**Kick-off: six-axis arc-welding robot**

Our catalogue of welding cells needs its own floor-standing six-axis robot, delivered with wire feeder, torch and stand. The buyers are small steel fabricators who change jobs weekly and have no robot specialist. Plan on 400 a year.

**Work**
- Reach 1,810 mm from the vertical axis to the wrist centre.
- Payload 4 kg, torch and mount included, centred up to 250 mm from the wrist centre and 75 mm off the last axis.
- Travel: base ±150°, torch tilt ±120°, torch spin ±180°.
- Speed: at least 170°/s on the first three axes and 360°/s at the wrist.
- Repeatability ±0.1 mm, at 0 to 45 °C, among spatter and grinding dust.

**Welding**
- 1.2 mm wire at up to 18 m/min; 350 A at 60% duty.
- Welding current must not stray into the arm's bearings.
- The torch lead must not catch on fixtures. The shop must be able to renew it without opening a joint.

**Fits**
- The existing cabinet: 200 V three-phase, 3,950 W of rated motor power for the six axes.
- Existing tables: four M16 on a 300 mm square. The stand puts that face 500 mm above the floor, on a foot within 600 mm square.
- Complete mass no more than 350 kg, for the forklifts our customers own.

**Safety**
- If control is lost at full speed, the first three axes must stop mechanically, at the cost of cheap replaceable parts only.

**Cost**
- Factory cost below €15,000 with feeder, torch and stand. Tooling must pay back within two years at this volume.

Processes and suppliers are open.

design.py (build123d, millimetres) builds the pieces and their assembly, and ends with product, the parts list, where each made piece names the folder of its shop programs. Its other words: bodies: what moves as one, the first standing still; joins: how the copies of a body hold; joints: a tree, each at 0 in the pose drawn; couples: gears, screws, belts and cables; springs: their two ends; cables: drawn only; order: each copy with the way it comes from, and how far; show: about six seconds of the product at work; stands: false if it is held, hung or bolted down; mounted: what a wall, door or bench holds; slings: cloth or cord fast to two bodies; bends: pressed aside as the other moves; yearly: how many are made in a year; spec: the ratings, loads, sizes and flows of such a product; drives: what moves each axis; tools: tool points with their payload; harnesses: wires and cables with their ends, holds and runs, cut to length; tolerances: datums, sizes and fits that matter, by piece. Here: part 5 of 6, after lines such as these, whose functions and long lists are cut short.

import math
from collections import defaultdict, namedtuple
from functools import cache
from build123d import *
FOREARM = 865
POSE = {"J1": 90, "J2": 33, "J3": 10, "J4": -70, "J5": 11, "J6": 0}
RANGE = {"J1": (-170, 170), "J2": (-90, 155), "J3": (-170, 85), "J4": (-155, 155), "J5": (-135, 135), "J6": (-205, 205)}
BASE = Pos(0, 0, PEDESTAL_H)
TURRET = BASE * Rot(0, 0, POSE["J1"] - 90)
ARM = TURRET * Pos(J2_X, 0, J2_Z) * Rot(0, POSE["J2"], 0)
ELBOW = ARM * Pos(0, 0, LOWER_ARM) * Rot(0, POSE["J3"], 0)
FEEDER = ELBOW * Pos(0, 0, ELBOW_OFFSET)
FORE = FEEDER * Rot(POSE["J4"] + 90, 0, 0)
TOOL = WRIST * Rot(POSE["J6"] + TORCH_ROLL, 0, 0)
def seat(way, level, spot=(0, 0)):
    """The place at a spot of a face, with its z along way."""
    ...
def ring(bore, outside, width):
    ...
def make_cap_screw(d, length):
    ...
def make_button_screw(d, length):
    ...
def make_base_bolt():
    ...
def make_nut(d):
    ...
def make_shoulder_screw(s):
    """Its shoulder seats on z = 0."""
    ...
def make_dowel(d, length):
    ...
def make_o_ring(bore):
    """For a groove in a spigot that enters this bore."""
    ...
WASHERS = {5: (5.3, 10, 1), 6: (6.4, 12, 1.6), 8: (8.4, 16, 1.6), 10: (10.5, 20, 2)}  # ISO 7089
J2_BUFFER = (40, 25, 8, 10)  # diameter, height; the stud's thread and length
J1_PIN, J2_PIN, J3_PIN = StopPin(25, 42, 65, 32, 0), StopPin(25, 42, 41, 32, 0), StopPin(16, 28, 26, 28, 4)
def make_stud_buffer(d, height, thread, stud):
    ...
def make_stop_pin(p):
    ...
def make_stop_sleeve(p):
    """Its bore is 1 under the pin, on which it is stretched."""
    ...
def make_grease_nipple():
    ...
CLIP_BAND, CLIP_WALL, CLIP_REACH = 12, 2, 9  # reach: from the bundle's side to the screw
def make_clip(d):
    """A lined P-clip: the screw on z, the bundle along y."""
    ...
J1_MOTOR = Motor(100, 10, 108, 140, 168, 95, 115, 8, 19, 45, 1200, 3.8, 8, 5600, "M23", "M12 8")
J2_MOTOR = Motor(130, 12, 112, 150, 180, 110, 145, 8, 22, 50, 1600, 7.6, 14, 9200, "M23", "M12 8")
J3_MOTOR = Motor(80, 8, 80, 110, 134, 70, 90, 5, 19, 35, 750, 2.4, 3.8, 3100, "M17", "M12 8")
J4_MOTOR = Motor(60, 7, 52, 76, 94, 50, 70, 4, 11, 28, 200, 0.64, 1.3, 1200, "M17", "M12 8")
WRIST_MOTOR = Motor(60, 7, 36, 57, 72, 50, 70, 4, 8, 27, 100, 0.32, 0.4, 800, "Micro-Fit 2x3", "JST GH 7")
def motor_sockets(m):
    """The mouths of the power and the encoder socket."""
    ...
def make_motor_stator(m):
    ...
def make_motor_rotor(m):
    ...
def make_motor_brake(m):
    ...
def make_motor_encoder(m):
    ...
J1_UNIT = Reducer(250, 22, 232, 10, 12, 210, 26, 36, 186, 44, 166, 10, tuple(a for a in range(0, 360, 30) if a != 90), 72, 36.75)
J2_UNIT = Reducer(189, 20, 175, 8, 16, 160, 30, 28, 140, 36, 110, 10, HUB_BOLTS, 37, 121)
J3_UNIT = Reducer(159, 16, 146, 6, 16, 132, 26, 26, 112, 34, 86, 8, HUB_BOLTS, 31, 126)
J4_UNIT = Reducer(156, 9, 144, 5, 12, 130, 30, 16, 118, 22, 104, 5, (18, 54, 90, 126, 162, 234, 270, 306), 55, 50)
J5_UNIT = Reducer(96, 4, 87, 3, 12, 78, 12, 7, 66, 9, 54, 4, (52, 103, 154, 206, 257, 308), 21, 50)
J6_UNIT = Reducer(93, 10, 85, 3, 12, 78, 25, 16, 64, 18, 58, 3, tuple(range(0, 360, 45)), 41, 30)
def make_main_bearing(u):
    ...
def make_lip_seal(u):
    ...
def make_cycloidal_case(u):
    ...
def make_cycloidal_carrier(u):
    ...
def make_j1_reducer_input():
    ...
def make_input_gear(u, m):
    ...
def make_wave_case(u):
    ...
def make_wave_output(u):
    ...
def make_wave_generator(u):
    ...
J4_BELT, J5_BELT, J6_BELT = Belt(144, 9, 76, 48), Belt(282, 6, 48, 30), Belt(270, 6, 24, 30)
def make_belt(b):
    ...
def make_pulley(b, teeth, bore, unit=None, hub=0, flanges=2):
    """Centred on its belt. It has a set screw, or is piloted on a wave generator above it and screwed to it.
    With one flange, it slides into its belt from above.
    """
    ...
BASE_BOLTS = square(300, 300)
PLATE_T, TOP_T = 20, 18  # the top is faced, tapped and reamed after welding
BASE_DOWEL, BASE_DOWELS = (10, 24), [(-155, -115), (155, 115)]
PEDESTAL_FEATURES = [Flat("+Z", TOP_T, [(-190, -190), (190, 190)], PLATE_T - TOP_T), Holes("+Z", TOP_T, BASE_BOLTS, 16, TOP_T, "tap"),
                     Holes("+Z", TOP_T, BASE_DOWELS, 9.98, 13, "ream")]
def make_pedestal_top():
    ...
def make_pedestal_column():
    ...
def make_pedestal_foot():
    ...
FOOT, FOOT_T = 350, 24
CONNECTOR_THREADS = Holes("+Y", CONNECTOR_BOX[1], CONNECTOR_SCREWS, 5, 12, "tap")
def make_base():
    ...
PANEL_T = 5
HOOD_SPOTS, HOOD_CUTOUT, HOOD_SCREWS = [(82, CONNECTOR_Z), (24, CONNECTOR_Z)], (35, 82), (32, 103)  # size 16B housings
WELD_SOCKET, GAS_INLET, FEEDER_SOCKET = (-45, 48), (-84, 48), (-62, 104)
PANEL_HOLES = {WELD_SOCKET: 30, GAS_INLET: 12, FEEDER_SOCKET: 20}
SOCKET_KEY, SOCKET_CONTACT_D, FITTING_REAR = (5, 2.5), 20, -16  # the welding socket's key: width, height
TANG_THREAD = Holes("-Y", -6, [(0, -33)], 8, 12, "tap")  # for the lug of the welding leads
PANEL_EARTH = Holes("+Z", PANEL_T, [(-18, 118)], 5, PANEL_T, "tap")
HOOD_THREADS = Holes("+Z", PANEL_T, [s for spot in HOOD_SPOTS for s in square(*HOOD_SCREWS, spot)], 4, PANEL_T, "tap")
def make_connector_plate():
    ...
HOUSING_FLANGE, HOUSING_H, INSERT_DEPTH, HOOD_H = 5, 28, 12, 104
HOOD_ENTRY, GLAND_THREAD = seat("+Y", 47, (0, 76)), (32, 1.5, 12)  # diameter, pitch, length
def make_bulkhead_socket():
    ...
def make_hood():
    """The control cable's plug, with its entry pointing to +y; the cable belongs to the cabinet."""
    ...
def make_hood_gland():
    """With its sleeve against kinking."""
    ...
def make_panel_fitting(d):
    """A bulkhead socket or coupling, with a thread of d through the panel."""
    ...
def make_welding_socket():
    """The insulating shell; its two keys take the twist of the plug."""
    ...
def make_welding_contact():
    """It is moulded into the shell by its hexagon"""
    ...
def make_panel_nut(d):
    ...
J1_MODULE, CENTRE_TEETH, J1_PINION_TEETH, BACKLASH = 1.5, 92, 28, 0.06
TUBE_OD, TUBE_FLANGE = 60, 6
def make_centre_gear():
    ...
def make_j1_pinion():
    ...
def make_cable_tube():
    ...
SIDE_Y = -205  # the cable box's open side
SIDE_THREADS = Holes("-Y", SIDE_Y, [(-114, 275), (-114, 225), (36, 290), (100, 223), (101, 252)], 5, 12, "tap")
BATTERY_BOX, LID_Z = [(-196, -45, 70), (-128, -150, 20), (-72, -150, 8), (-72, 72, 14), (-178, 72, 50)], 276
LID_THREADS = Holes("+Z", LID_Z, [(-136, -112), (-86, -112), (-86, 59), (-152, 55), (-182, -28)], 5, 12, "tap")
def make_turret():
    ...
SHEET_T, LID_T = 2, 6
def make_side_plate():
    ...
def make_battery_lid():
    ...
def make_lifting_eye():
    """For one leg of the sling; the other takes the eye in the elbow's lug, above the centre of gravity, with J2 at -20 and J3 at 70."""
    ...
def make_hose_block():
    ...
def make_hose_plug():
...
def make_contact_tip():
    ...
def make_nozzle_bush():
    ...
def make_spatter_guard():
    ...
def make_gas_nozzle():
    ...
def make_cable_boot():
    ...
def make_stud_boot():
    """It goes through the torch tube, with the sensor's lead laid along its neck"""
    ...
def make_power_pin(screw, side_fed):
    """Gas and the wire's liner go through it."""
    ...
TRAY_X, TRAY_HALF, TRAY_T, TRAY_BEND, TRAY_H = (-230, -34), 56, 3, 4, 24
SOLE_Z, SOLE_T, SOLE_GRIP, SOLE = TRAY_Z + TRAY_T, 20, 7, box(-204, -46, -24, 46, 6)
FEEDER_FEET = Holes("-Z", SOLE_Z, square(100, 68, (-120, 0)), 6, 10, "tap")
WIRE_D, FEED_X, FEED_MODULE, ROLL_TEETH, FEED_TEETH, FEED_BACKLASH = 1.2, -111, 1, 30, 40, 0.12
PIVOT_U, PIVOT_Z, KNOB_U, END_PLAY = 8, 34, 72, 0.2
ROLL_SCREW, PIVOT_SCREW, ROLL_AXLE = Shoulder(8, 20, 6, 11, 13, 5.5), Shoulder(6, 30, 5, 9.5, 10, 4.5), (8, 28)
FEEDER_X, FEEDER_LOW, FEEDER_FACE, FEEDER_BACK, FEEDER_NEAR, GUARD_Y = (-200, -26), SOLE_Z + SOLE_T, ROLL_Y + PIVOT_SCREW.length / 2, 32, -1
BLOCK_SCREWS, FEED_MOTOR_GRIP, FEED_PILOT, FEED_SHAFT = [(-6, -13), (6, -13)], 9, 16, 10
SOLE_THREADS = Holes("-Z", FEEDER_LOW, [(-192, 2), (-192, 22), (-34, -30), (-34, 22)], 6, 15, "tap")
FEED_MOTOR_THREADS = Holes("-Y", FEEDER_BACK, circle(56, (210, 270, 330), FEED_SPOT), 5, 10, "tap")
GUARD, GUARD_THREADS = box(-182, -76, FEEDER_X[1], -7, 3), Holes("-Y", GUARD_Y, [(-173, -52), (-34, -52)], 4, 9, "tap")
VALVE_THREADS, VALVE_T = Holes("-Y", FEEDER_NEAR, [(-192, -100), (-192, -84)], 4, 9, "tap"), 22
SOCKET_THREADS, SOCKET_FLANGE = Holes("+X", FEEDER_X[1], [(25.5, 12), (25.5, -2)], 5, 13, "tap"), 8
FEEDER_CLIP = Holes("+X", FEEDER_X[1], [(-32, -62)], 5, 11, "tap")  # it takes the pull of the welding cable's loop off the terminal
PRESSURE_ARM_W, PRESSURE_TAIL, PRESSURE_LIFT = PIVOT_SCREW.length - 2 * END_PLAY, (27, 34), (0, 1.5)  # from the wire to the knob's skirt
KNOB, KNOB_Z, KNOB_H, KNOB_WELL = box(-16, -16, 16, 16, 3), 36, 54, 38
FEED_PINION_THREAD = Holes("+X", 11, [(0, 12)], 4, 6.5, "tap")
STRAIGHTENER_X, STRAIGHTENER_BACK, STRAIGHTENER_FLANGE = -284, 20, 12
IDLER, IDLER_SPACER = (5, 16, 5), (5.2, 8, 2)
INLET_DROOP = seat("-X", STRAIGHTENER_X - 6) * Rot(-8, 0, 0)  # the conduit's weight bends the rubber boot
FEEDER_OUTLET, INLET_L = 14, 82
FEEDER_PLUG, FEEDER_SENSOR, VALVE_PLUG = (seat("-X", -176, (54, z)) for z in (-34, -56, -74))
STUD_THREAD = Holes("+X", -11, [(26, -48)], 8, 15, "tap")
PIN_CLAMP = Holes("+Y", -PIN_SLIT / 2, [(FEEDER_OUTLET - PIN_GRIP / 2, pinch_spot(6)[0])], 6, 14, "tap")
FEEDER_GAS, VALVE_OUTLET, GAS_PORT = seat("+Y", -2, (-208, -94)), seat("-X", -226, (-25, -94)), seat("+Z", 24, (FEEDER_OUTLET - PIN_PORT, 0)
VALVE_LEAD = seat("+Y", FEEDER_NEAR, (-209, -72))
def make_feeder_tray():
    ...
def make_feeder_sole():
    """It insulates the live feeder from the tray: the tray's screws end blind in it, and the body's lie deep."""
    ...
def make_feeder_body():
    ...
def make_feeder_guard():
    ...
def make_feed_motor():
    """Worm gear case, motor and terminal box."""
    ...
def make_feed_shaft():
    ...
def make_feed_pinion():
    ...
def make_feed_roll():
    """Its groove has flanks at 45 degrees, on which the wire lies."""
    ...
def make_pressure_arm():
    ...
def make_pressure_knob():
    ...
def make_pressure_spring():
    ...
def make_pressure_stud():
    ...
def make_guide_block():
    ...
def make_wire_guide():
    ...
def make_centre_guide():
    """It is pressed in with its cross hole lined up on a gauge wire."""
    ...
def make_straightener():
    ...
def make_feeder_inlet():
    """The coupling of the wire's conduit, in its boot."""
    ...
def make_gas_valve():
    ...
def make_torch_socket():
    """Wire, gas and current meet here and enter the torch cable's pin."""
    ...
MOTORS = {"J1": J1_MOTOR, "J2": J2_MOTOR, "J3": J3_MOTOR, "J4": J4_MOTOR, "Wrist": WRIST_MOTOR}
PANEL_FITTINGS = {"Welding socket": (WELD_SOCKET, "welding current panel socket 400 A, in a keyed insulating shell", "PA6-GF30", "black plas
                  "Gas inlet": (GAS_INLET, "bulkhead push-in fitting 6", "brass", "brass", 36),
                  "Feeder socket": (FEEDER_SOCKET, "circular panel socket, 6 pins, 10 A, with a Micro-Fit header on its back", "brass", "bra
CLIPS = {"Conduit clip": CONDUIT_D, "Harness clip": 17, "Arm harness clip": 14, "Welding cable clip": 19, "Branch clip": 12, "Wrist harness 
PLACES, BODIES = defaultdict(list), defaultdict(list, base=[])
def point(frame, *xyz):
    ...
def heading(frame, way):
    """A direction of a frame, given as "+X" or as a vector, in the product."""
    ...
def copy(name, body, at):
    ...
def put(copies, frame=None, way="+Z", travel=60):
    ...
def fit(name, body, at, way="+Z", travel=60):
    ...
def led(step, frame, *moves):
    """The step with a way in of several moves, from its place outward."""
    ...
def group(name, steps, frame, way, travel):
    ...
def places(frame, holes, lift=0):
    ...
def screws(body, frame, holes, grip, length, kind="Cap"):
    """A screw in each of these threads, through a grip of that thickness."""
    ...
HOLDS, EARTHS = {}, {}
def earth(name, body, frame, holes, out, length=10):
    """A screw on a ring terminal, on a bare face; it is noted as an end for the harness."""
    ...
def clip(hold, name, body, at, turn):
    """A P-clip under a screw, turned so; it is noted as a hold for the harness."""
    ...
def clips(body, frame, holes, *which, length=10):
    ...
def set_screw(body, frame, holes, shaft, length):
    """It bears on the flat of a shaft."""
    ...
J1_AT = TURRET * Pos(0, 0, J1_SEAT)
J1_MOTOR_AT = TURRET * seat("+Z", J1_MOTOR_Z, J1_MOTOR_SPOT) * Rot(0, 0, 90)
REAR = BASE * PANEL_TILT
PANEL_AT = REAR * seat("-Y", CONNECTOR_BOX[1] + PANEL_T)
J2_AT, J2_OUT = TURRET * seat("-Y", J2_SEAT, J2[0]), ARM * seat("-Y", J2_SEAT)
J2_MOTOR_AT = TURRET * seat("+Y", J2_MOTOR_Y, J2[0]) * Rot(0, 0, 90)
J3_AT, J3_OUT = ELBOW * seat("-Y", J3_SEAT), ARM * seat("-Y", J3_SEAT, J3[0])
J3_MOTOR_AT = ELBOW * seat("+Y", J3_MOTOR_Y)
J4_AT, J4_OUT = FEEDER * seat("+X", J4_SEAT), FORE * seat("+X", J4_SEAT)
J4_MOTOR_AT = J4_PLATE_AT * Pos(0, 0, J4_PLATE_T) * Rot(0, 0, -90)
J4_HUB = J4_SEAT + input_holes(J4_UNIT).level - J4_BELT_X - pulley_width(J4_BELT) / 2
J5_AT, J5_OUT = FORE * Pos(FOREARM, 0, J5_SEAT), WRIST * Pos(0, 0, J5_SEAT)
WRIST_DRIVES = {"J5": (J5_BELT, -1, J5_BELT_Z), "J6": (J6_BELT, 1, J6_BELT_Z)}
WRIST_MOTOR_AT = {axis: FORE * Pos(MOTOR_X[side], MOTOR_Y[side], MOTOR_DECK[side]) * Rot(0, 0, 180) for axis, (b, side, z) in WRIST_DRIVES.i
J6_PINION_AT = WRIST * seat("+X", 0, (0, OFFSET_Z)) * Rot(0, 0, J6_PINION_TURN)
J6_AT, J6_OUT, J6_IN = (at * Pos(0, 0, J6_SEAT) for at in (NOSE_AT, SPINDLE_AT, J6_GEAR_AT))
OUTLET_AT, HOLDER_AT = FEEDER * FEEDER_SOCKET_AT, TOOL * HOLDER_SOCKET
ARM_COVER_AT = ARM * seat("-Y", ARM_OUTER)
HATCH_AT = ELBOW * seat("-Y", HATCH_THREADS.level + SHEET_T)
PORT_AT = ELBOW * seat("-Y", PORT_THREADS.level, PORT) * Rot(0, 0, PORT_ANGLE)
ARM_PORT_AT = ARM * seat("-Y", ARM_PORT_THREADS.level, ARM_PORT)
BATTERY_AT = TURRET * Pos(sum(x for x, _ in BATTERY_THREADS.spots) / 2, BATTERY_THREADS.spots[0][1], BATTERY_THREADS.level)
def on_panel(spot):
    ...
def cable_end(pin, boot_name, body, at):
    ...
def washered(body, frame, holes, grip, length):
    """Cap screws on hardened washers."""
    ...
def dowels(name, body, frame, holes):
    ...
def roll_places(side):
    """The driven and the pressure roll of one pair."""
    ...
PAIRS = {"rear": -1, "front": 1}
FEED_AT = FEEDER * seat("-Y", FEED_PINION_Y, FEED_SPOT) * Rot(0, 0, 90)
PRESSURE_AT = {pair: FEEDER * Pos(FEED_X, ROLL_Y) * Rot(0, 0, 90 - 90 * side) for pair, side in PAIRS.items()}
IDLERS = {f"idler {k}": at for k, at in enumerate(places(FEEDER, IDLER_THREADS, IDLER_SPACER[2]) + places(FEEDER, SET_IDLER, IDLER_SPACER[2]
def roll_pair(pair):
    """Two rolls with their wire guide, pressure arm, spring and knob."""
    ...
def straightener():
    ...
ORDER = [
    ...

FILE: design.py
    *group("feeder", [put(copy("Feeder body", "elbow", FEEDER)), fit("Feeder sole", "elbow", FEEDER, "-Z"), *washered("elbow", FEEDER, SOLE_THREADS, SOLE_GRIP, 20),
                      put([copy("Feed motor", "elbow", FEEDER), copy("Feed motor shaft", "feed", FEED_AT)], FEEDER, "+Y"),
                      screws("elbow", FEEDER, FEED_MOTOR_THREADS, FEED_MOTOR_GRIP, 16),
                      fit("Feed pinion", "feed", FEED_AT), set_screw("feed", FEED_AT, FEED_PINION_THREAD, FEED_SHAFT, 6),
                      fit("Centre guide", "elbow", FEEDER * seat("-Y", FEEDER_FACE, (FEED_X, 0))), *roll_pair("rear"), *roll_pair("front"), *straightener(),
                      fit("Gas valve", "elbow", FEEDER, "-Y"), screws("elbow", FEEDER, VALVE_THREADS, VALVE_T, 30),
                      fit("Feeder guard", "elbow", FEEDER * seat("-Y", GUARD_Y)), screws("elbow", FEEDER, GUARD_THREADS, SHEET_T, 10, "Button"),
                      fit("Torch socket", "elbow", FEEDER, "+X"), clip("loop", "Lead clip", "elbow", places(FEEDER, SOCKET_THREADS, SOCKET_FLANGE)[0], 0),
                      *(screws("elbow", FEEDER, SOCKET_THREADS._replace(spots=[spot]), SOCKET_FLANGE + under, 20) for spot, under in zip(SOCKET_THREADS.spots, (CLIP_WALL, 0))),
                      *clips("elbow", FEEDER, FEEDER_CLIP, ("weld feeder", "Welding cable clip", 52), length=12),
                      *cable_end("Power pin", "Cable boot", "elbow", OUTLET_AT),
                      screws("elbow", FEEDER, PIN_CLAMP, 12 - PIN_CLAMP.level, 25)], FEEDER, "+Z", 240),
    screws("elbow", FEEDER, FEEDER_FEET, TRAY_T, 12),
    *washered("elbow", FEEDER, STUD_THREAD, 1, 16),  # on the welding cable's lug
    {"put": [copy("Cable wrap", "forearm", FORE)], "in_place": "wound"},  # round the torch cable
    # Covers, once the arm's harness lies; the welding supply is then clipped along the arm's cover.
    fit("Side plate", "turret", TURRET * seat("-Y", SIDE_Y)),
    screws("turret", TURRET, SIDE_THREADS, SHEET_T, 10, "Button"),
    led(fit("Battery lid", "turret", TURRET * Pos(0, 0, LID_Z)), TURRET, (0, 0, 6), (-130, 0, 0)),
    screws("turret", TURRET, LID_THREADS, LID_T, 16, "Button"),
    fit("Shoulder cap", "lower arm", ARM * seat("-Y", HUB_FACE)),
    screws("lower arm", ARM, J2_CAP_THREADS, SHEET_T, 12),
    fit("Elbow cap", "lower arm", ARM * seat("-Y", HUB_FACE, J3[0])),
    screws("lower arm", ARM, J3_CAP_THREADS, SHEET_T, 12),
    *group("arm cover", [put(copy("Arm cover", "lower arm", ARM_COVER_AT)),
                         *(fit("Cover nut", "lower arm", at, "-Z", 10) for at in places(ARM_COVER_AT, COVER_CLIPS, -ARM_COVER_T))], ARM, "-Y", 60),

    screws("lower arm", ARM, ARM_COVER_THREADS, ARM_COVER_T, 12, "Button"),
    *clips("lower arm", ARM_COVER_AT, COVER_CLIPS, ("weld low", "Welding cable clip", 160), ("weld high", "Welding cable clip", 29), length=8),
    *group("hatch", [put(copy("Elbow hatch", "elbow", HATCH_AT)), fit("Grommet", "elbow", HATCH_AT * Pos(*GROMMET, 0), "-Y", 20)], ELBOW, "+Y", 20),
    led(fit("Lower hatch", "elbow", HATCH_AT), ELBOW, (0, 0, -11), (0, 20, 0)),
    screws("elbow", ELBOW, HATCH_THREADS, SHEET_T, 10, "Button"),
    fit("Belt cover", "forearm", FORE, "-Z"),
    screws("forearm", FORE, BELT_COVER_THREADS, COVER_GRIP, 12, "Button"),
    # The connector plate is wired to both harnesses while it stands off the base, and goes on last.
    *group("connector plate", [
        put(copy("Connector plate", "base", PANEL_AT)),
        put([copy(name, "base", on_panel(spot)) for name, spot in zip(("Bulkhead socket", "Signal socket"), HOOD_SPOTS)], REAR, "+Y"),
        screws("base", PANEL_AT, HOOD_THREADS._replace(way="-Z", level=0), HOUSING_FLANGE, 10, "Button"),
        put([copy(name, "base", on_panel(WELD_SOCKET)) for name in ("Welding socket", "Welding contact")], REAR, "+Y"),
        fit("Gas inlet", "base", on_panel(GAS_INLET)), fit("Feeder socket", "base", on_panel(FEEDER_SOCKET)),
        earth("plate earth", "base", PANEL_AT, PANEL_EARTH, (0, -1, 0), 8),
        *(fit(f"{name} nut", "base", on_panel(spot) * Pos(0, 0, -PANEL_T - 5), "-Z") for name, (spot, *_) in PANEL_FITTINGS.items()),
        *washered("base", on_panel(WELD_SOCKET), TANG_THREAD, 1, 16)], REAR, "+Y", 60),
    screws("base", REAR, CONNECTOR_THREADS, PANEL_T, 12, "Button"),
    # Installation: it is the robot that is lowered onto the anchored pedestal
    *group("pedestal", [put(copy("Pedestal foot", "base", Pos())), fit("Pedestal column", "base", Pos(0, 0, PLATE_T)),
                        fit("Pedestal top", "base", BASE * Pos(0, 0, -TOP_T)), dowels("Base dowel", "base", BASE * Pos(0, 0, -TOP_T), PEDESTAL_FEATURES[-1])], BASE, "-Z", 60),
    *(led(fit(name, "base", BASE * Pos(x, y, z)), BASE, (0, 0, 50), (x, 0, 0)) for name, z in (("Base washer", FOOT_T - 1), ("Base bolt", FOOT_T + 2)) for x, y in BASE_BOLTS),
    put([copy("Hood", "base", on_panel(spot)) for spot in HOOD_SPOTS], REAR, "+Y"),
    *(fit("Hood gland", "base", on_panel(spot) * HOOD_ENTRY, travel=15) for spot in HOOD_SPOTS),
]

# ---------------------------------------------------------------- Axes and drives
LINKS = ["base", "turret", "lower arm", "elbow", "forearm", "wrist", "tool"]
AXES = {"J1": (J1_AT, "+Z"), "J2": (J2_AT, "-Z"), "J3": (J3_AT, "-Z"), "J4": (J4_AT, "+Z"), "J5": (J5_AT, "+Z"), "J6": (J6_AT, "+Z")}
SHAFTS = {"J1 input": ("turret", J1_AT), "J1 rotor": ("turret", J1_MOTOR_AT), "J2 rotor": ("turret", J2_MOTOR_AT), "J3 rotor": ("elbow", J3_MOTOR_AT),
          "J4 input": ("elbow", J4_AT), "J4 rotor": ("elbow", J4_MOTOR_AT), "J5 input": ("forearm", J5_AT), "J5 rotor": ("forearm", WRIST_MOTOR_AT["J5"]),
          "J6 pinion": ("wrist", J6_PINION_AT), "J6 input": ("wrist", J6_IN), "pivot shaft": ("wrist", J5_OUT), "J6 rotor": ("forearm", WRIST_MOTOR_AT["J6"]),
          "feed": ("elbow", FEED_AT), **{name: ("elbow", at) for name, at in IDLERS.items()}}
for pair, side in PAIRS.items():
    SHAFTS[f"{pair} roll"], SHAFTS[f"{pair} pressure roll"] = zip(("elbow", f"{pair} pressure arm"), roll_places(side))
JOINTS = [*({"name": axis, "type": "hinge", "on": on, "moves": moves, "at": at.position, "axis": heading(at, way), "range": [limit - POSE[axis] for limit in RANGE[axis]]}
            for (axis, (at, way)), on, moves in zip(AXES.items(), LINKS, LINKS[1:])),
          *({"name": f"{pair} pressure arm", "type": "hinge", "on": "elbow", "moves": f"{pair} pressure arm", "at": point(at, PIVOT_U, 0, PIVOT_Z), "axis": heading(at, "-Y"),
             "range": PRESSURE_LIFT} for pair, at in PRESSURE_AT.items()),
          *({"name": shaft, "type": "hinge", "on": on, "moves": shaft, "at": at.position, "axis": heading(at, "+Z")} for shaft, (on, at) in SHAFTS.items())]
COUPLES = [
    {"follows": "J1 input", "drive": "J1", "ratio": -J1_UNIT.ratio, "between": ["J1 reducer input-1", "J1 reducer carrier-1"], "unit": True},
    {"follows": "J1 rotor", "drive": "J1 input", "ratio": -CENTRE_TEETH / J1_PINION_TEETH, "between": ["J1 pinion-1", "Centre gear-1"]},
    {"follows": "J2 rotor", "drive": "J2", "ratio": J2_UNIT.ratio, "between": ["J2 reducer input-1", "J2 reducer carrier-1"], "unit": True},
    {"follows": "J3 rotor", "drive": "J3", "ratio": -J3_UNIT.ratio, "between": ["J3 reducer input-1", "J3 reducer carrier-1"], "unit": True},
    {"follows": "J4 input", "drive": "J4", "ratio": -J4_UNIT.ratio, "between": ["J4 wave generator-1", "J4 reducer output-1"], "unit": True},
    {"follows": "J4 rotor", "drive": "J4 input", "between": ["J4 motor pulley-1", "J4 pulley-1"], "belt": "J4 belt-1"},
    {"follows": "J5 input", "drive": "J5", "ratio": -J5_UNIT.ratio, "between": ["J5 wave generator-1", "J5 reducer output-1"], "unit": True},
    {"follows": "J5 rotor", "drive": "J5 input", "between": ["Wrist motor pulley-1", "J5 pulley-1"], "belt": "J5 belt-1"},
    {"follows": "J6 input", "drive": "J6", "ratio": -J6_UNIT.ratio, "between": ["J6 wave generator-1", "J6 reducer output-1"], "unit": True},
    {"follows": "J6 pinion", "drive": "J6 input", "ratio": -J6_GEAR_TEETH / J6_PINION_TEETH, "between": ["J6 pinion-1", "J6 gear-1"]},
    {"follows": "pivot shaft", "drive": "J6 pinion", "ratio": 1, "between": ["Mitre gear-1", "Mitre gear-2"]},  # J5 turns this train too, which the controller allows for
    {"follows": "J6 rotor", "drive": "pivot shaft", "between": ["Wrist motor pulley-2", "J6 pulley-1"], "belt": "J6 belt-1"},
    *(couple for k, pair in zip((1, 3), PAIRS) for couple in (
        {"follows": f"{pair} roll", "drive": "feed", "ratio": -FEED_TEETH / ROLL_TEETH, "between": [f"Feed roll-{k}", "Feed pinion-1"]},
        {"follows": f"{pair} pressure roll", "drive": f"{pair} roll", "ratio": -1, "between": [f"Feed roll-{k + 1}", f"Feed roll-{k}"]})),
]
SPRINGS = [{"copy": f"Pressure spring-{k}", "from": ["elbow", point(at, KNOB_U, 0, KNOB_Z + KNOB_WELL)], "to": [f"{pair} pressure arm", point(at, KNOB_U, 0, PRESSURE_TAIL[1])]}
           for k, (pair, at) in enumerate(PRESSURE_AT.items(), 1)]


def drive(joint, axis, number, ratio, efficiency, limit, speed, **more):
    """Torque at the joint from the motor and its gearing; the peak is three times that, or what the reducer bears."""
    rated = round(MOTORS[axis].torque * ratio * efficiency, 1)
    return {"joint": joint, "by": [f"{axis} motor stator-{number}", f"{axis} motor rotor-{number}"], "rated": min(rated, limit[0]),
            "peak": min(round(3 * rated), limit[1]), "speed": speed, "brake": True, **more}


DRIVES = [
    drive("J1", "J1", 1, J1_UNIT.ratio * CENTRE_TEETH / J1_PINION_TEETH, 0.8, (980, 2450), 195),
    drive("J2", "J2", 1, J2_UNIT.ratio, 0.85, (784, 1960), 200),
    drive("J3", "J3", 1, J3_UNIT.ratio, 0.85, (412, 1029), 200),
    drive("J4", "J4", 1, J4_UNIT.ratio * J4_BELT.driven / J4_BELT.driver, 0.65, (43, 92), 420),
    drive("J5", "Wrist", 1, J5_UNIT.ratio * J5_BELT.driven / J5_BELT.driver, 0.75, (17, 39), 420),
    drive("J6", "Wrist", 2, J6_UNIT.ratio * J6_GEAR_TEETH / J6_PINION_TEETH * J6_BELT.driven / J6_BELT.driver, 0.6, (15, 25), 600, **{"with": "J5"}),
    {"joint": "feed", "by": ["Feed motor-1", "Feed motor shaft-1"], "rated": 3, "peak": 6, "speed": 1050},  # 22 m of wire a minute
]
SEAM = [(-13.7, -4.3, 10.6, 47.5, 7.5, -31.9), (-8.8, -5.7, 13.3, 46.3, 10.6, -34.3), (-3.6, -6.1, 14.6, 45, 12.9, -36.6),
        (1.6, -5.7, 14.5, 43.7, 14.4, -38.6), (6.9, -4.5, 12.9, 42.5, 14.9, -40.3)]

# ---------------------------------------------------------------- Wiring
# The controller's cabinet holds the supplies, the servo amplifiers and the stop circuit; the arm has no fan and no button.
#   200 V three-phase, from six amplifiers: Bulkhead socket, four pins an axis (U, V, W, earth), amps as below. J1 and J2 (20 and 24 A
#     at their peak) have its 40 A pins, 1 to 8, and M23 plugs of 30 A; the others (12.3 A at most) have its 16 A pins.
#   Earth: the leading contacts of that socket go to the connector plate and to the base, and from there link by link to the forearm.
#   24 V for the brakes, from the cabinet's brake relays, 0.8 A each at most: Signal socket, two pins an axis; a stop drops them all.
#   5 V for the encoders, 0.15 A each, and their serial data: Signal socket, five pins an axis, for two twisted pairs and their screen.
#   3.6 V for the encoders' turn counters, 0.5 mA in all, from the battery board: two wires an axis.
#   Welding current, 350 A at 60% duty, from the power source: Welding socket, feeder's stud, torch cable, holder, neck, tip.
#     It returns by the work's own cable; the socket's shell, the feeder's sole, the holder's body and the insulator keep it off the arm.
#   24 V for the feed motor (3.8 A) and gas valve (0.3 A), and the shock sensor's contact in the stop circuit: Feeder socket.
# What moves is fine-stranded and has thin fluoropolymer insulation, and is greased where it passes J1 and J4.
WIRED = {"J1": ("J1", 1, J1_MOTOR_AT, "AWG16", 6.5), "J2": ("J2", 1, J2_MOTOR_AT, "AWG14", 9.4), "J3": ("J3", 1, J3_MOTOR_AT, "AWG18", 4.1),
         "J4": ("J4", 1, J4_MOTOR_AT, "AWG22", 1.5), "J5": ("Wrist", 1, WRIST_MOTOR_AT["J5"], "AWG22", 1.1), "J6": ("Wrist", 2, WRIST_MOTOR_AT["J6"], "AWG22", 1.1)}
WELDING_AMPS = 270  # without end
STICKOUT = 15  # of the welding wire


def end(on, by, at, way="+Z", **more):
    return {"on": on, "by": by, "at": at.position, "out": heading(at, way), **more}


def hold(frame, at, along, **more):
    return {"at": point(frame, *at), "along": heading(frame, along), **more}


def via(frame, *points):
    return [point(frame, *p) for p in points]


def branch(start, length, frame, points, finish):
    """A lead to a motor or an encoder; single wires are sleeved against spatter."""
    run = [start, length, *via(frame, *points), finish]
    return {"via": run, "cover": "sleeve"} if finish.endswith("motor") else run


def held(*names):
    return {name: HOLDS[name] for name in names}


def along_tip(*levels):
    return [["tool", point(TOOL * NECK_TIP, 0, 0, z), heading(TOOL * NECK_TIP, "+Z")] for z in levels]


def welding_leads(start, finish):
    """Six fine-stranded leads side by side, which bear the twist that one thick cable would not."""
    return [["WELD", f"{start}.1", f"{finish}.1", "16 mm2 flex PTFE black", WELDING_AMPS / 6]] * 6


ARM_ENDS = {name: end("Connector plate-1", f"heavy-duty {pins}", on_panel(spot) * Pos(0, 0, -INSERT_DEPTH), "-Z", drawn=socket, amps=amps, fitted_in_place=True, keyed="unlike inserts")
            for (name, socket, pins, amps), spot in zip((("power", "Bulkhead socket-1", 26, 16), ("signal", "Signal socket-1", 72, 10)), HOOD_SPOTS)}
ARM_ENDS["battery"] = {"board": "Battery board-1", "ref": "J3", "fitted_in_place": True}
ARM_ENDS.update(EARTHS)
WRIST_ENDS = {"beam earth": ARM_ENDS.pop("beam earth")}
for name, plug, y in (("wrist power", "Micro-Fit 2x8", 28), ("wrist signal", "Micro-Fit 2x7", 6)):  # the forearm is unplugged behind the elbow's hatch
    at = ELBOW * Pos(94, y, 66)
    ARM_ENDS[name] = {"by": plug, "at": at.position, "out": heading(at, "-Z"), "row": heading(at, "+X"), "mates": f"Wrist.{name}", "body": "elbow", "fitted_in_place": True}
    WRIST_ENDS[name] = {"by": plug, "at": at.position, "out": heading(at, "+Z"), "row": heading(at, "+X"), "mates": f"Arm.{name}", "body": "elbow"}
BONDS = ["power.25", "base earth.1", "turret earth.1", "arm earth.1", "elbow earth.1"]
ARM_WIRES = [["PE", *ends, "AWG14 flex PTFE green-yellow", 0] for ends in (("power.26", "plate earth.1"), *zip(BONDS, BONDS[1:]))]
ARM_WIRES += [["PE", "elbow earth.1", f"wrist power.{pin}", "AWG18 flex PTFE green-yellow", 0] for pin in (15, 16)]
WRIST_WIRES = [["PE", f"wrist power.{pin}", "beam earth.1", "AWG18 flex PTFE green-yellow", 0] for pin in (15, 16)]
ARM_CABLES, WRIST_CABLES = [], []


def leads(nets, start, first, finish, last):
    """Wires on pins in a row, which follow pin first at one end and pin last at the other."""
    return [[net, f"{start}.{first + k}", f"{finish}.{last + k}", wire, amps] for k, (net, wire, amps) in enumerate(nets, 1)]


def encoder_cable(axis, start, first, finish, last):
    cores = [("5V", "brown", 0.15), ("0V", "white", 0.15), ("SD+", "green", 0.02), ("SD-", "yellow", 0.02), ("SCREEN", "grey", 0)]  # the last is the screen's drain
    return {"kind": "5x0.14 screened robot cable, two twisted pairs and drain", "d": 4.2, "from": start, "to": finish,
            "cores": [[f"{axis} {net}", str(first + k), str(last + k), colour, amps] for k, (net, colour, amps) in enumerate(cores, 1)]}


for k, (axis, (size, number, at, gauge, amps)) in enumerate(WIRED.items()):
    m, at_wrist = MOTORS[size], size == "Wrist"
    for name, part, plug, socket in zip(("motor", "encoder"), ("stator", "encoder"), (m.power, m.signal), motor_sockets(m)):
        (WRIST_ENDS if at_wrist else ARM_ENDS)[f"{axis} {name}"] = end(f"{size} motor {part}-{number}", plug, at * socket, row=heading(at, "+Y"),
                                                                       fitted_in_place=not at_wrist, keyed="a coloured marker sleeve for each axis")
    phases = [(f"{axis} {net}", f"{gauge} flex PTFE {colour}", load) for net, colour, load in (("U", "red", amps), ("V", "white", amps), ("W", "black", amps), ("PE", "green-yellow", 0))]
    brake = [(f"{axis} BRAKE+", "AWG24 flex PTFE orange", 0.8), (f"{axis} BRAKE-", "AWG24 flex PTFE blue", 0.8)]
    backup = [("VBAT", "AWG26 flex PTFE red", 0.001), ("GND", "AWG26 flex PTFE black", 0.001)]
    power, p, signal, s = ("wrist power", 6 * number - 6, "wrist signal", 7 * number - 7) if at_wrist else (f"{axis} motor", 0, f"{axis} encoder", 0)
    ARM_WIRES += [*leads(phases, "power", 4 * k, power, p), *leads(brake, "signal", 60 + 2 * k, power, p + 4), *leads(backup, "battery", 2 * k, signal, s + 5)]
    ARM_CABLES.append(encoder_cable(axis, "signal", 5 * k, signal, s))
    if at_wrist:
        WRIST_WIRES += [*leads(phases + brake, power, p, f"{axis} motor", 0), *leads(backup, signal, s + 5, f"{axis} encoder", 5)]
        WRIST_CABLES.append(encoder_cable(axis, signal, s, f"{axis} encoder", 0))
ARM_ENDS["J1 motor"]["exit"] = ARM_ENDS["J1 encoder"]["exit"] = heading(TURRET, (1, 0, -1))
ARM_ENDS["J4 motor"]["exit"], ARM_ENDS["J4 encoder"]["exit"] = heading(ELBOW, "-X"), heading(ELBOW, (-1, -1, 0))
DRUM_LOOP = [(40, 80, 40), (100, 45, 28), (122, -5, 20), (95, -48, 18), (52, -36, 30), (20, -8, 62)]

HARNESSES = [
    {"name": "Arm", "after": "Wrist harness clip-1", "ends": ARM_ENDS, "wires": ARM_WIRES, "cables": ARM_CABLES,
     "holds": {**held("base", "deck", "motors", "box", "arm low", "arm middle", "arm high"),
               **{name: hold(at, (0, 0, FITTING_L / 2), "+Z", by=f"Conduit fitting-{k}") for k, (name, at) in enumerate((("arm port", ARM_PORT_AT), ("port", PORT_AT)), 1)},
               "elbow": hold(ELBOW, (150, -8, 96), (-1, 2, 0)), "hatch": hold(ELBOW, (GROMMET[0], 76, GROMMET[1]), "+Y")},
     "runs": [{"via": ["power", 310, "base"], "cover": "braid"}, {"via": ["signal", 305, "base"], "cover": "braid"},
              # Each bundle lies in a loop in the drum, which spreads the turn of J1 over its whole length.
              {"via": ["base", 680, *via(BASE, *DRUM_LOOP, (2, 14, 100), (-4, 14, 130), (-8, 14, 215), (-16, 0, 255), (-14, -30, 260)), "deck"],
               "cover": "braid"},
              ["deck", 165, *via(TURRET, (-30, -84, 257), (-56, -62, 255), (-90, -53, 258), (-112, -55, 266)), "battery"],
              {"via": ["deck", 280, *via(TURRET, (-32, -88, 248), (-56, -64, 240), (-50, -8, 240), (-5, 28, 240), (44, 30, 234)), "motors"], "cover": "braid"},
              branch("motors", 205, TURRET, [(108, 90, 232), (80, 146, 256)], "J1 motor"), branch("motors", 255, TURRET, [(116, 94, 242), (84, 146, 304)], "J1 encoder"),
              branch("motors", 145, TURRET, [(135, 86, 245)], "J2 motor"), branch("motors", 215, TURRET, [(130, 110, 236), (155, 168, 280)], "J2 encoder"),
              {"via": ["deck", 156, *via(TURRET, (-18, -100, 250), (2, -120, 243), (32, -126, 252)), "box"], "cover": "braid"},
              {"via": ["box", 575, *via(TURRET, (135, -210, 340), (200, -265, 385), (240, -305, 434), (252, -328, 499), (245, -312, 554), (224, -255, 588)), "arm port"], "cover": "conduit 25"},
              ["power", 130, "plate earth"], ["base", 90, "base earth"], ["motors", 36, "turret earth"], ["arm low", 90, "arm earth"], ["hatch", 110, "elbow earth"],
              {"via": ["arm port", 175, *via(ARM, (-56, -128, 178), (-52, -160, 235)), "arm low", 194, "arm middle", 232, *via(ARM, (-56, -176, 610), (-54, -194, 664)), "arm high"], "cover": "braid"},
              {"via": ["arm high", 555, *via(ELBOW, (20, -225, -52), (80, -290, -25), (135, -305, 30), (162, -250, 75), (162, -160, 92)), "port"], "cover": "conduit 25"},
              ["port", 58, "elbow"],
              {"via": ["elbow", 95, *via(ELBOW, (130, 44, 84)), "hatch"], "cover": "braid"},
              branch("hatch", 160, ELBOW, [(140, 115, 55), (140, 100, 8)], "J3 motor"), branch("hatch", 150, ELBOW, [(125, 125, 50), (110, 142, 8)], "J3 encoder"),
              branch("hatch", 115, ELBOW, [(132, 112, 100)], "J4 motor"), branch("hatch", 155, ELBOW, [(150, 104, 90), (195, 100, 112)], "J4 encoder"),
              *(["elbow", 145, *via(ELBOW, (140, y, 60), (116, y, 24)), name] for name, y in (("wrist power", 22), ("wrist signal", 4)))]},
    {"name": "Wrist", "after": "Wrist harness clip-1", "ends": WRIST_ENDS, "wires": WRIST_WIRES, "cables": WRIST_CABLES,
     "holds": {**held("beam"), "neck": hold(ELBOW, (TIE_X, 26, 126), "+Z", tie="Elbow housing-1")},
     "runs": [["wrist power", 56, "neck"], ["wrist signal", 60, "neck"], ["beam", 35, "beam earth"],
              ["neck", 420, *via(FEEDER, (102, 6, -40), (126, 0, -19), (200, 0, -19)), *via(FORE, (260, 0, -34), (380, 0, -49)), "beam"],  # loose, so that they lie flat round the torch tube
              *(["beam", length, *via(FORE, (456, side * 16, -60), (440, side * 48, -56), (436, side * 62, MOTOR_DECK[side] + z)), f"{axis} {name}"]
                for axis, (_, side, _) in WRIST_DRIVES.items() for name, z, length in (("motor", 21, 120), ("encoder", 43, 160)))]},
    {"name": "Welding supply", "after": HOLDS["weld high"]["by"],
     "ends": {"current": end("Welding contact-1", "ring M8", places(on_panel(WELD_SOCKET), TANG_THREAD)[0], "-Y", row=heading(REAR, "+Z"), mm2=120, fitted_in_place=True),
              "gas": end("Gas inlet-1", "fitting", on_panel(GAS_INLET) * Pos(0, 0, FITTING_REAR), "-Z"),
              "control": end("Feeder socket-1", "Micro-Fit 2x3", on_panel(FEEDER_SOCKET) * Pos(0, 0, FITTING_REAR), "-Z", row=[1, 0, 0], fitted_in_place=True),
              "stud": end("Torch socket-1", "ring M8", places(FEEDER, STUD_THREAD)[0], "-X", row=heading(FEEDER, "+X"), mm2=120),
              "valve": end("Gas valve-1", "fitting", FEEDER * FEEDER_GAS),
              "feeder": end("Feed motor-1", "M17", FEEDER * FEEDER_PLUG, fitted_in_place=True)},
     "holds": held("weld base", "weld deck", "weld box", "weld low", "weld high", "weld feeder", "loop"),
     "runs": [{"via": ["current", 285, *via(BASE, (-70, 270, 76), (-64, 200, 84), (-32, 156, 56)), "weld base"], "cover": "sleeve"}, ["gas", 320, *via(BASE, (-88, 260, 115)), "weld base"],
              {"via": ["control", 320, *via(BASE, (-66, 325, 102), (-70, 275, 45), (-80, 220, 26)), "weld base"], "cover": "sleeve"},
              {"via": ["weld base", 570, *via(BASE, *((-x, y, z) for x, y, z in DRUM_LOOP), (-2, -15, 100), (4, -14, 130), (4, -14, 215), (14, -30, 252)), "weld deck"], "cover": "sleeve"},
              {"via": ["weld deck", 190, *via(TURRET, (95, -78, 248), (132, -100, 234), (126, -148, 233)), "weld box"], "cover": "sleeve"},
              {"via": ["weld box", 440, *via(TURRET, (130, -218, 310), (142, -242, 376), (148, -254, 436), (156, -252, 501), (174, -240, 556)), "weld low"], "cover": "sleeve"},
              {"via": ["weld low", 464, "weld high"], "cover": "sleeve"},
              {"via": ["weld high", 520, *via(FEEDER, (-54, -240, -251), (-86, -238, -185), (-94, -215, -120), (-78, -172, -68), (-42, -112, -40)), "weld feeder"], "cover": "sleeve"},
              ["weld feeder", 40, "stud"],
              ["weld feeder", 345, *via(FEEDER, (-6, -4, -62), (-12, 40, -88), (-60, 56, -96), (-170, 56, -96), (-208, 30, -94)), "valve"],
              {"via": ["weld feeder", 120, *via(FEEDER, (2, -4, -42), (8, 26, -30)), "loop",
                       470, *via(FEEDER, (-26, 38, 54), (-68, 36, 72), (-131, 32, 79), (-196, 30, 86), (-256, 30, 84), (-294, 36, 56), (-302, 44, 12), (-274, 52, -26)), "feeder"],
               "cover": "sleeve"}],
     "wires": [*welding_leads("current", "stud"),
               *leads([(net, f"AWG20 flex {colour}", amps) for net, colour, amps in (("FEED+", "red", 3.8), ("FEED-", "black", 3.8), ("VALVE+", "orange", 0.3), ("VALVE-", "blue", 0.3),
                                                                                    ("SHOCK1", "white", 0.02), ("SHOCK2", "brown", 0.02))], "control", 0, "feeder", 0)],
     "cables": [{"kind": "PU hose 6x4 grey", "d": 6, "from": "gas", "to": "valve"}]},
    {"name": "Battery lead", "after": "Encoder battery-1",
     "ends": {"pack": end("Encoder battery-1", "lead", BATTERY_AT * seat("-Y", -20, (-7, 27))), "board": {"board": "Battery board-1", "ref": "J1"}},
     "runs": [["pack", 40, "board"]], "wires": [["PACK1", "pack.1", "board.1", "AWG24 red", 0.001], ["GND", "pack.2", "board.2", "AWG24 black", 0.001]]},
    # The torch cable carries current, gas, the wire's liner and the sensor's two cores.
    # It is changed with its end fittings, which are pinched in the holder and in the feeder; the steel liner pulls out through the pin.
    # The sensor's cores are spliced in each boot, clear of the brass, to a moulded-in lead: one plugs into the sensor, the other into the feeder.
    {"name": "Torch", "after": "@feeder",
     "ends": {name: end(on, "weld", at * Pos(0, 0, z), pins={str(k): point(at, x, 0, z) for k, x in enumerate((0, -10, 10), 1)}, fitted_in_place=True)
              for name, on, at, z in (("outlet", "Cable boot-1", OUTLET_AT, BOOT_L), ("holder", "Stud boot-1", HOLDER_AT, STUD_BOOT_L))},
     "runs": [{"via": ["outlet", 979, *via(FORE, (200, 0, 0), (500, 0, 0), *(row[:3] for row in WRAP_ROWS[1::2]), (FOREARM, -4, 2)), "holder"], "cover": "brown sleeve"}],
     "wires": [*welding_leads("outlet", "holder"), *([f"SHOCK{k}", f"outlet.{1 + k}", f"holder.{1 + k}", "AWG22 flex PTFE white", 0.02] for k in (1, 2))],
     "cables": [{"kind": "PU hose 5x3", "d": 5, "from": "outlet", "to": "holder"}, {"kind": "steel coil liner hose 4x1.6", "d": 4, "from": "outlet", "to": "holder"}]},
    {"name": "Gas link", "ends": {"valve": end("Gas valve-1", "fitting", FEEDER * VALVE_OUTLET), "port": end("Torch socket-1", "fitting", FEEDER * GAS_PORT)},
     "runs": [["valve", 540, *via(FEEDER, (-262, -8, -76), (-288, 30, -28), (-283, 30, 28), (-236, 20, 82), (-165, 12, 110), (-75, 4, 129), (-12, 0, 96)), "port"]],
     "cables": [{"kind": "PU hose 6x4 grey", "d": 6, "from": "valve", "to": "port"}]},
    {"name": "Valve lead", "ends": {"coil": end("Gas valve-1", "lead", FEEDER * VALVE_LEAD), "box": end("Feed motor-1", "M8 3", FEEDER * VALVE_PLUG)},
     "runs": [["coil", 110, *via(FEEDER, (-222, 10, -73), (-242, 36, -74)), "box"]],
     "cables": [{"kind": "2x0.25 cable", "d": 4, "from": "coil", "to": "box", "cores": [["VALVE+", "1", "1", "brown", 0.3], ["VALVE-", "2", "3", "blue", 0.3]]}]},
    *({"name": name, "ends": {"a": first, "b": second}, "holds": holds, "runs": [["a", *way, "b"]],
       "cables": [{"kind": "2x0.25 cable", "d": d, "from": "a", "to": "b", "cores": [["SHOCK1", "1", "1", "white", 0.02], ["SHOCK2", "2", "2", "brown", 0.02]]}]}
      for name, d, first, second, holds, way in (
          ("Sensor loop", 7, end("Feed motor-1", "M12 4", FEEDER * FEEDER_SENSOR), end("Cable boot-1", "lead", FEEDER * seat("+Z", 17, (24, 0)), (-2, 2, 4)), {},
           [545, *via(FEEDER, (-280, 54, -40), (-322, 48, 22), (-310, 42, 72), (-256, 40, 96), (-196, 38, 94), (-131, 38, 86), (-60, 38, 78), (-6, 26, 62))]),
          ("Sensor lead", 4, end("Stud boot-1", "lead", HOLDER_AT * Pos(0, (STUD_NECK[0] + STUD_BOOT_D) / 4, STUD_NECK[1] + 2), (0, 2, -1)),
           end("Shock sensor-1", "M8 4", TOOL * SENSOR_SOCKET, exit=heading(TOOL, "-X")), {"tie": hold(TOOL, SENSOR_TIE, "+X", tie="Torch holder-1")},
           [35, "tie", 125, *via(TOOL, (233, 0, 40))]))),
]
CABLES = [{"d": 12, "finish": "#d8402a plastic",
           "through": [["elbow", point(FEEDER, x, 0, z), heading(FEEDER, (u, 0, w))] for x, z, u, w in (
               (*tuple(point(INLET_DROOP, 0, 0, INLET_L))[::2], -7, -1), (-448, -135, 0, -1), (-412, -320, 0, -1), (-450, -348, -2, 1), (-523, -282, -1, 1), (-670, -74, -1, 2))]},
          {"d": WIRE_D, "finish": "copper", "through": [["elbow", point(FEEDER, x, 0, 0), heading(FEEDER, "+X")] for x in (STRAIGHTENER_X, FEEDER_OUTLET - PIN_L)]},
          # The neck's liner leads the wire from the holder to the contact tip
          {"d": 4, "finish": "bright steel", "through": [*(["tool", point(TOOL, x, 0, 0), heading(TOOL, "+X")] for x in (HOLDER_X[0] - CRIMP_L, NECK_CENTRE[0])),
                                                         *along_tip(-NECK_END, CONTACT_TIP[0][0][1])]},
          {"d": WIRE_D, "finish": "copper", "through": along_tip(CONTACT_TIP[0][0][1], CONTACT_TIP[0][-1][1] + STICKOUT)}]


def copies(name, shape):
    return [at * shape for at in PLACES[name]]


if __name__ == "__main__":
    assembly = Compound(children=[
        *copies("Turret", make_turret()),  # Turret
        *copies("J1 reducer input", make_j1_reducer_input()),  # J1 reducer input
        *copies("J1 reducer case", make_cycloidal_case(J1_UNIT)),  # J1 reducer case
        *copies("J1 reducer carrier", make_cycloidal_carrier(J1_UNIT)),  # J1 reducer carrier
        *copies("J1 main bearing", make_main_bearing(J1_UNIT)),  # J1 main bearing
        *copies("J1 lip seal", make_lip_seal(J1_UNIT)),  # J1 lip seal
        *copies("Centre gear", make_centre_gear()),  # Centre gear
        *copies("Cable tube", make_cable_tube()),  # Cable tube
        *copies("Tube foot O-ring", make_o_ring(J1_UNIT.bore)),  # Tube foot O-ring
        *copies("Tube O-ring", make_o_ring(TUBE_OD)),  # Tube O-ring
        *copies("Base", make_base()),  # Base
        *copies("J1 stop pin", make_stop_pin(J1_PIN)),  # J1 stop pin
        *copies("J1 stop sleeve", make_stop_sleeve(J1_PIN)),  # J1 stop sleeve
        *copies("Welding cable clip", make_clip(CLIPS["Welding cable clip"])),  # Welding cable clip
        *copies("Harness clip", make_clip(CLIPS["Harness clip"])),  # Harness clip
        *copies("J1 motor stator", make_motor_stator(J1_MOTOR)),  # J1 motor stator
        *copies("J1 motor brake", make_motor_brake(J1_MOTOR)),  # J1 motor brake
        *copies("J1 motor encoder", make_motor_encoder(J1_MOTOR)),  # J1 motor encoder
        *copies("J1 motor rotor", make_motor_rotor(J1_MOTOR)),  # J1 motor rotor
        *copies("J1 pinion", make_j1_pinion()),  # J1 pinion
        *copies("Grease nipple", make_grease_nipple()),  # Grease nipple
        *copies("Branch clip", make_clip(CLIPS["Branch clip"])),  # Branch clip
        *copies("Conduit clip", make_clip(CLIPS["Conduit clip"])),  # Conduit clip
        *copies("Battery board", make_battery_board()),  # Battery board
        *copies("Encoder battery", make_battery()),  # Encoder battery
        *copies("Lifting eye", make_lifting_eye()),  # Lifting eye
        *copies("Hose block", make_hose_block()),  # Hose block
        *copies("Hose plug", make_hose_plug()),  # Hose plug

        *copies("Brace cap", make_brace_cap()),  # Brace cap
        *copies("J2 buffer", make_stud_buffer(*J2_BUFFER)),  # J2 buffer
        *copies("J2 stop pin", make_stop_pin(J2_PIN)),  # J2 stop pin
        *copies("J2 stop sleeve", make_stop_sleeve(J2_PIN)),  # J2 stop sleeve
        *copies("J2 reducer case", make_cycloidal_case(J2_UNIT)),  # J2 reducer case
        *copies("J2 reducer carrier", make_cycloidal_carrier(J2_UNIT)),  # J2 reducer carrier
        *copies("J2 main bearing", make_main_bearing(J2_UNIT)),  # J2 main bearing
        *copies("J2 lip seal", make_lip_seal(J2_UNIT)),  # J2 lip seal
        *copies("J2 O-ring", make_o_ring(J2_UNIT.spigot)),  # J2 O-ring
        *copies("Lower arm", make_lower_arm()),  # Lower arm
        *copies("Washer M10", ring(*WASHERS[10])),  # Washer M10
        *copies("J2 motor stator", make_motor_stator(J2_MOTOR)),  # J2 motor stator
        *copies("J2 motor brake", make_motor_brake(J2_MOTOR)),  # J2 motor brake
        *copies("J2 motor encoder", make_motor_encoder(J2_MOTOR)),  # J2 motor encoder
        *copies("J2 motor rotor", make_motor_rotor(J2_MOTOR)),  # J2 motor rotor
        *copies("J2 reducer input", make_input_gear(J2_UNIT, J2_MOTOR)),  # J2 reducer input
        *copies("Conduit fitting", make_conduit_fitting()),  # Conduit fitting
        *copies("Arm harness clip", make_clip(CLIPS["Arm harness clip"])),  # Arm harness clip
        *copies("Elbow housing", make_elbow_housing()),  # Elbow housing
        *copies("J3 reducer case", make_cycloidal_case(J3_UNIT)),  # J3 reducer case
        *copies("J3 reducer carrier", make_cycloidal_carrier(J3_UNIT)),  # J3 reducer carrier
        *copies("J3 main bearing", make_main_bearing(J3_UNIT)),  # J3 main bearing
        *copies("J3 lip seal", make_lip_seal(J3_UNIT)),  # J3 lip seal
        *copies("J3 O-ring", make_o_ring(J3_UNIT.spigot)),  # J3 O-ring
        *copies("J3 stop pin", make_stop_pin(J3_PIN)),  # J3 stop pin
        *copies("J3 stop sleeve", make_stop_sleeve(J3_PIN)),  # J3 stop sleeve
        *copies("Washer M8", ring(*WASHERS[8])),  # Washer M8
        *copies("J3 motor stator", make_motor_stator(J3_MOTOR)),  # J3 motor stator
        *copies("J3 motor brake", make_motor_brake(J3_MOTOR)),  # J3 motor brake
        *copies("J3 motor encoder", make_motor_encoder(J3_MOTOR)),  # J3 motor encoder
        *copies("J3 motor rotor", make_motor_rotor(J3_MOTOR)),  # J3 motor rotor
        *copies("J3 reducer input", make_input_gear(J3_UNIT, J3_MOTOR)),  # J3 reducer input
        *copies("J4 reducer case", make_wave_case(J4_UNIT)),  # J4 reducer case
        *copies("J4 reducer output", make_wave_output(J4_UNIT)),  # J4 reducer output
        *copies("J4 wave generator", make_wave_generator(J4_UNIT)),  # J4 wave generator
        *copies("J4 pulley", make_pulley(J4_BELT, J4_BELT.driven, J4_UNIT.bore, J4_UNIT, J4_HUB)),  # J4 pulley
        *copies("J4 belt", make_belt(J4_BELT)),  # J4 belt
        *copies("J4 motor stator", make_motor_stator(J4_MOTOR)),  # J4 motor stator
        *copies("J4 motor brake", make_motor_brake(J4_MOTOR)),  # J4 motor brake
        *copies("J4 motor encoder", make_motor_encoder(J4_MOTOR)),  # J4 motor encoder
        *copies("J4 motor rotor", make_motor_rotor(J4_MOTOR)),  # J4 motor rotor
        *copies("J4 motor plate", make_j4_motor_plate()),  # J4 motor plate
        *copies("J4 motor pulley", make_pulley(J4_BELT, J4_BELT.driver, J4_MOTOR.shaft, flanges=1)),  # J4 motor pulley
        *copies("J4 belt lid", make_j4_belt_lid()),  # J4 belt lid
        *copies("Guide sleeve", make_guide_sleeve()),  # Guide sleeve
        *copies("Forearm tube", make_forearm_tube()),  # Forearm tube
        *copies("Beam dowel", make_dowel(6, 20)),  # Beam dowel
        *copies("Forearm beam", make_forearm_beam()),  # Forearm beam
        *copies("Collar liner", make_collar_liner()),  # Collar liner
        *copies("Torch tube", make_torch_tube()),  # Torch tube
        *copies("Tube bush", make_tube_bush()),  # Tube bush
        *copies("Wrist harness clip", make_clip(CLIPS["Wrist harness clip"])),  # Wrist harness clip
        *copies("J5 reducer case", make_wave_case(J5_UNIT)),  # J5 reducer case
        *copies("J5 reducer output", make_wave_output(J5_UNIT)),  # J5 reducer output
        *copies("J5 wave generator", make_wave_generator(J5_UNIT)),  # J5 wave generator
        *copies("J5 pulley", make_pulley(J5_BELT, J5_BELT.driven, J5_UNIT.bore, J5_UNIT)),  # J5 pulley
        *copies("Quill", make_quill()),  # Quill
        *copies("Quill seal", ring(*QUILL_SEAL)),  # Quill seal
        *copies("Quill bearing outer", make_bearing_ring(SMALL_BEARING, outer=True)),  # Quill bearing outer
        *copies("Quill bearing inner", make_bearing_ring(SMALL_BEARING, outer=False)),  # Quill bearing inner
        *copies("Quill spacer", ring(*QUILL_SPACER)),  # Quill spacer
        *copies("Pivot shaft", make_pivot_shaft()),  # Pivot shaft
        *copies("Mitre gear", make_mitre_gear()),  # Mitre gear
        *copies("J6 pulley", make_pulley(J6_BELT, J6_BELT.driven, SHAFT_D, hub=1)),  # J6 pulley
        *copies("Wrist housing", make_wrist_housing()),  # Wrist housing
        *copies("Pinion cartridge", make_pinion_cartridge()),  # Pinion cartridge
        *copies("Seal plate", make_seal_plate()),  # Seal plate
        *copies("Spindle seal", ring(*J6_SEAL)),  # Spindle seal
        *copies("J6 pinion", make_j6_pinion()),  # J6 pinion
        *copies("Wrist nose", make_wrist_nose()),  # Wrist nose
        *copies("J6 reducer case", make_wave_case(J6_UNIT)),  # J6 reducer case
        *copies("J6 reducer output", make_wave_output(J6_UNIT)),  # J6 reducer output
        *copies("J6 wave generator", make_wave_generator(J6_UNIT)),  # J6 wave generator
        *copies("J6 gear", make_j6_gear()),  # J6 gear
        *copies("Tool spindle", make_tool_spindle()),  # Tool spindle
        *copies("Wrist motor stator", make_motor_stator(WRIST_MOTOR)),  # Wrist motor stator
        *copies("Wrist motor brake", make_motor_brake(WRIST_MOTOR)),  # Wrist motor brake
        *copies("Wrist motor encoder", make_motor_encoder(WRIST_MOTOR)),  # Wrist motor encoder
        *copies("Wrist motor rotor", make_motor_rotor(WRIST_MOTOR)),  # Wrist motor rotor
        *copies("Motor plate", make_motor_plate()),  # Motor plate
        *copies("Wrist motor pulley", make_pulley(J5_BELT, J5_BELT.driver, WRIST_MOTOR.shaft)),  # Wrist motor pulley
        *copies("J5 belt", make_belt(J5_BELT)),  # J5 belt
        *copies("J6 belt", make_belt(J6_BELT)),  # J6 belt
        *copies("Cable guide", make_cable_guide()),  # Cable guide
        *copies("Guide grommet", make_grommet(GUIDE_EYE, GUIDE_EYE - 6, GUIDE_T)),  # Guide grommet
        *copies("Spatter shield", make_spatter_shield()),  # Spatter shield
        *copies("Tool dowel", make_dowel(4, 16)),  # Tool dowel
        *copies("Insulator", make_insulator()),  # Insulator
        *copies("Torch arm", make_torch_arm()),  # Torch arm
        *copies("Torch dowel", make_dowel(*TORCH_DOWEL)),  # Torch dowel
        *copies("Torch yoke", make_torch_yoke()),  # Torch yoke
        *copies("Torch disc", make_torch_disc()),  # Torch disc
        *copies("Screw bush", make_screw_bush()),  # Screw bush
        *copies("Screw cap", make_screw_cap()),  # Screw cap
        *copies("Torch saddle", make_torch_saddle()),  # Torch saddle
        *copies("Saddle dowel", make_dowel(*SADDLE_DOWEL)),  # Saddle dowel
        *copies("Shock sensor", make_shock_sensor()),  # Shock sensor
        *copies("Torch holder", make_torch_holder()),  # Torch holder
        *copies("Holder core", make_holder_core()),  # Holder core
        *copies("Pin O-ring", make_neck_o_ring()),  # Pin O-ring
        *copies("Power stud", make_power_pin(HOLDER_CLAMP.d, side_fed=False)),  # Power stud
        *copies("Stud boot", make_stud_boot()),  # Stud boot
        *copies("Holder cap", make_holder_cap()),  # Holder cap
        *copies("Clamp plate", make_clamp_plate()),  # Clamp plate
        *copies("Washer M6", ring(*WASHERS[6])),  # Washer M6
        *copies("Torch neck", make_torch_neck()),  # Torch neck
        *copies("Neck sleeve", neck_tube(CONDUCTOR_D, NECK_SLEEVE_D)),  # Neck sleeve
        *copies("Neck conductor", make_neck_conductor()),  # Neck conductor
        *copies("Neck nut", make_neck_nut()),  # Neck nut
        *copies("Nozzle bush", make_nozzle_bush()),  # Nozzle bush
        *copies("Neck O-ring", make_neck_o_ring()),  # Neck O-ring
        *copies("Spatter guard", make_spatter_guard()),  # Spatter guard
        *copies("Gas diffuser", make_gas_diffuser()),  # Gas diffuser
        *copies("Contact tip", make_contact_tip()),  # Contact tip
        *copies("Gas nozzle", make_gas_nozzle()),  # Gas nozzle
        *copies("Feeder tray", make_feeder_tray()),  # Feeder tray
        *copies("Feeder body", make_feeder_body()),  # Feeder body
        *copies("Feeder sole", make_feeder_sole()),  # Feeder sole
        *copies("Feed motor", make_feed_motor()),  # Feed motor
        *copies("Feed motor shaft", make_feed_shaft()),  # Feed motor shaft
        *copies("Feed pinion", make_feed_pinion()),  # Feed pinion
        *copies("Centre guide", make_centre_guide()),  # Centre guide
        *copies("Feed roll", make_feed_roll()),  # Feed roll
        *copies("Roll screw", make_shoulder_screw(ROLL_SCREW)),  # Roll screw
        *copies("Guide block", make_guide_block()),  # Guide block
        *copies("Wire guide", make_wire_guide()),  # Wire guide
        *copies("Pressure stud", make_pressure_stud()),  # Pressure stud
        *copies("Nut M6", make_nut(6)),  # Nut M6
        *copies("Pressure arm", make_pressure_arm()),  # Pressure arm
        *copies("Roll axle", make_dowel(*ROLL_AXLE)),  # Roll axle
        *copies("Pivot screw", make_shoulder_screw(PIVOT_SCREW)),  # Pivot screw
        *copies("Pressure spring", make_pressure_spring()),  # Pressure spring
        *copies("Pressure knob", make_pressure_knob()),  # Pressure knob
        *copies("Straightener", make_straightener()),  # Straightener
        *copies("Idler spacer", ring(*IDLER_SPACER)),  # Idler spacer
        *copies("Idler outer", make_bearing_ring(IDLER, outer=True)),  # Idler outer
        *copies("Idler inner", make_bearing_ring(IDLER, outer=False)),  # Idler inner
        *copies("Washer M5", ring(*WASHERS[5])),  # Washer M5
        *copies("Nut M5", make_nut(5)),  # Nut M5
        *copies("Feeder inlet", make_feeder_inlet()),  # Feeder inlet
        *copies("Gas valve", make_gas_valve()),  # Gas valve
        *copies("Feeder guard", make_feeder_guard()),  # Feeder guard
        *copies("Torch socket", make_torch_socket()),  # Torch socket
        *copies("Lead clip", make_clip(CLIPS["Lead clip"])),  # Lead clip
        *copies("Power pin", make_power_pin(PIN_CLAMP.d, side_fed=True)),  # Power pin
        *copies("Cable boot", make_cable_boot()),  # Cable boot
        *copies("Cable wrap", make_cable_wrap()),  # Cable wrap
        *copies("Side plate", make_side_plate()),  # Side plate
        *copies("Battery lid", make_battery_lid()),  # Battery lid
        *copies("Shoulder cap", make_shoulder_cap()),  # Shoulder cap
        *copies("Elbow cap", make_elbow_cap()),  # Elbow cap
        *copies("Arm cover", make_arm_cover()),  # Arm cover
        *copies("Cover nut", make_cover_nut()),  # Cover nut
        *copies("Elbow hatch", make_elbow_hatch()),  # Elbow hatch
        *copies("Grommet", make_grommet(GROMMET_HOLE, GROMMET_BORE, SHEET_T)),  # Grommet
        *copies("Lower hatch", make_lower_hatch()),  # Lower hatch
        *copies("Belt cover", make_belt_cover()),  # Belt cover
        *copies("Connector plate", make_connector_plate()),  # Connector plate
        *copies("Bulkhead socket", make_bulkhead_socket()),  # Bulkhead socket
        *copies("Signal socket", make_bulkhead_socket()),  # Signal socket
        *copies("Welding socket", make_welding_socket()),  # Welding socket
        *copies("Welding contact", make_welding_contact()),  # Welding contact
        *copies("Gas inlet", make_panel_fitting(PANEL_HOLES[GAS_INLET])),  # Gas inlet
        *copies("Feeder socket", make_panel_fitting(PANEL_HOLES[FEEDER_SOCKET])),  # Feeder socket
        *copies("Welding socket nut", make_panel_nut(PANEL_HOLES[WELD_SOCKET])),  # Welding socket nut
        *copies("Gas inlet nut", make_panel_nut(PANEL_HOLES[GAS_INLET])),  # Gas inlet nut
        *copies("Feeder socket nut", make_panel_nut(PANEL_HOLES[FEEDER_SOCKET])),  # Feeder socket nut
        *copies("Pedestal foot", make_pedestal_foot()),  # Pedestal foot
        *copies("Pedestal column", make_pedestal_column()),  # Pedestal column
        *copies("Pedestal top", make_pedestal_top()),  # Pedestal top
        *copies("Base dowel", make_dowel(*BASE_DOWEL)),  # Base dowel
        *copies("Base washer", ring(17, 30, 3)),  # Base washer
        *copies("Base bolt", make_base_bolt()),  # Base bolt
        *copies("Hood", make_hood()),  # Hood
        *copies("Hood gland", make_hood_gland()),  # Hood gland
        *copies("Button screw M4x10", make_button_screw(4, 10)),  # Button screw M4x10
        *copies("Button screw M4x12", make_button_screw(4, 12)),  # Button screw M4x12
        *copies("Button screw M5x8", make_button_screw(5, 8)),  # Button screw M5x8
        *copies("Button screw M5x10", make_button_screw(5, 10)),  # Button screw M5x10
        *copies("Button screw M5x12", make_button_screw(5, 12)),  # Button screw M5x12
        *copies("Button screw M5x16", make_button_screw(5, 16)),  # Button screw M5x16
        *copies("Button screw M6x10", make_button_screw(6, 10)),  # Button screw M6x10
        *copies("Cap screw M3x10", make_cap_screw(3, 10)),  # Cap screw M3x10
        *copies("Cap screw M3x12", make_cap_screw(3, 12)),  # Cap screw M3x12
        *copies("Cap screw M3x16", make_cap_screw(3, 16)),  # Cap screw M3x16
        *copies("Cap screw M3x25", make_cap_screw(3, 25)),  # Cap screw M3x25
        *copies("Cap screw M4x12", make_cap_screw(4, 12)),  # Cap screw M4x12
        *copies("Cap screw M4x16", make_cap_screw(4, 16)),  # Cap screw M4x16
        *copies("Cap screw M4x20", make_cap_screw(4, 20)),  # Cap screw M4x20
        *copies("Cap screw M4x30", make_cap_screw(4, 30)),  # Cap screw M4x30
        *copies("Cap screw M5x12", make_cap_screw(5, 12)),  # Cap screw M5x12
        *copies("Cap screw M5x16", make_cap_screw(5, 16)),  # Cap screw M5x16
        *copies("Cap screw M5x20", make_cap_screw(5, 20)),  # Cap screw M5x20
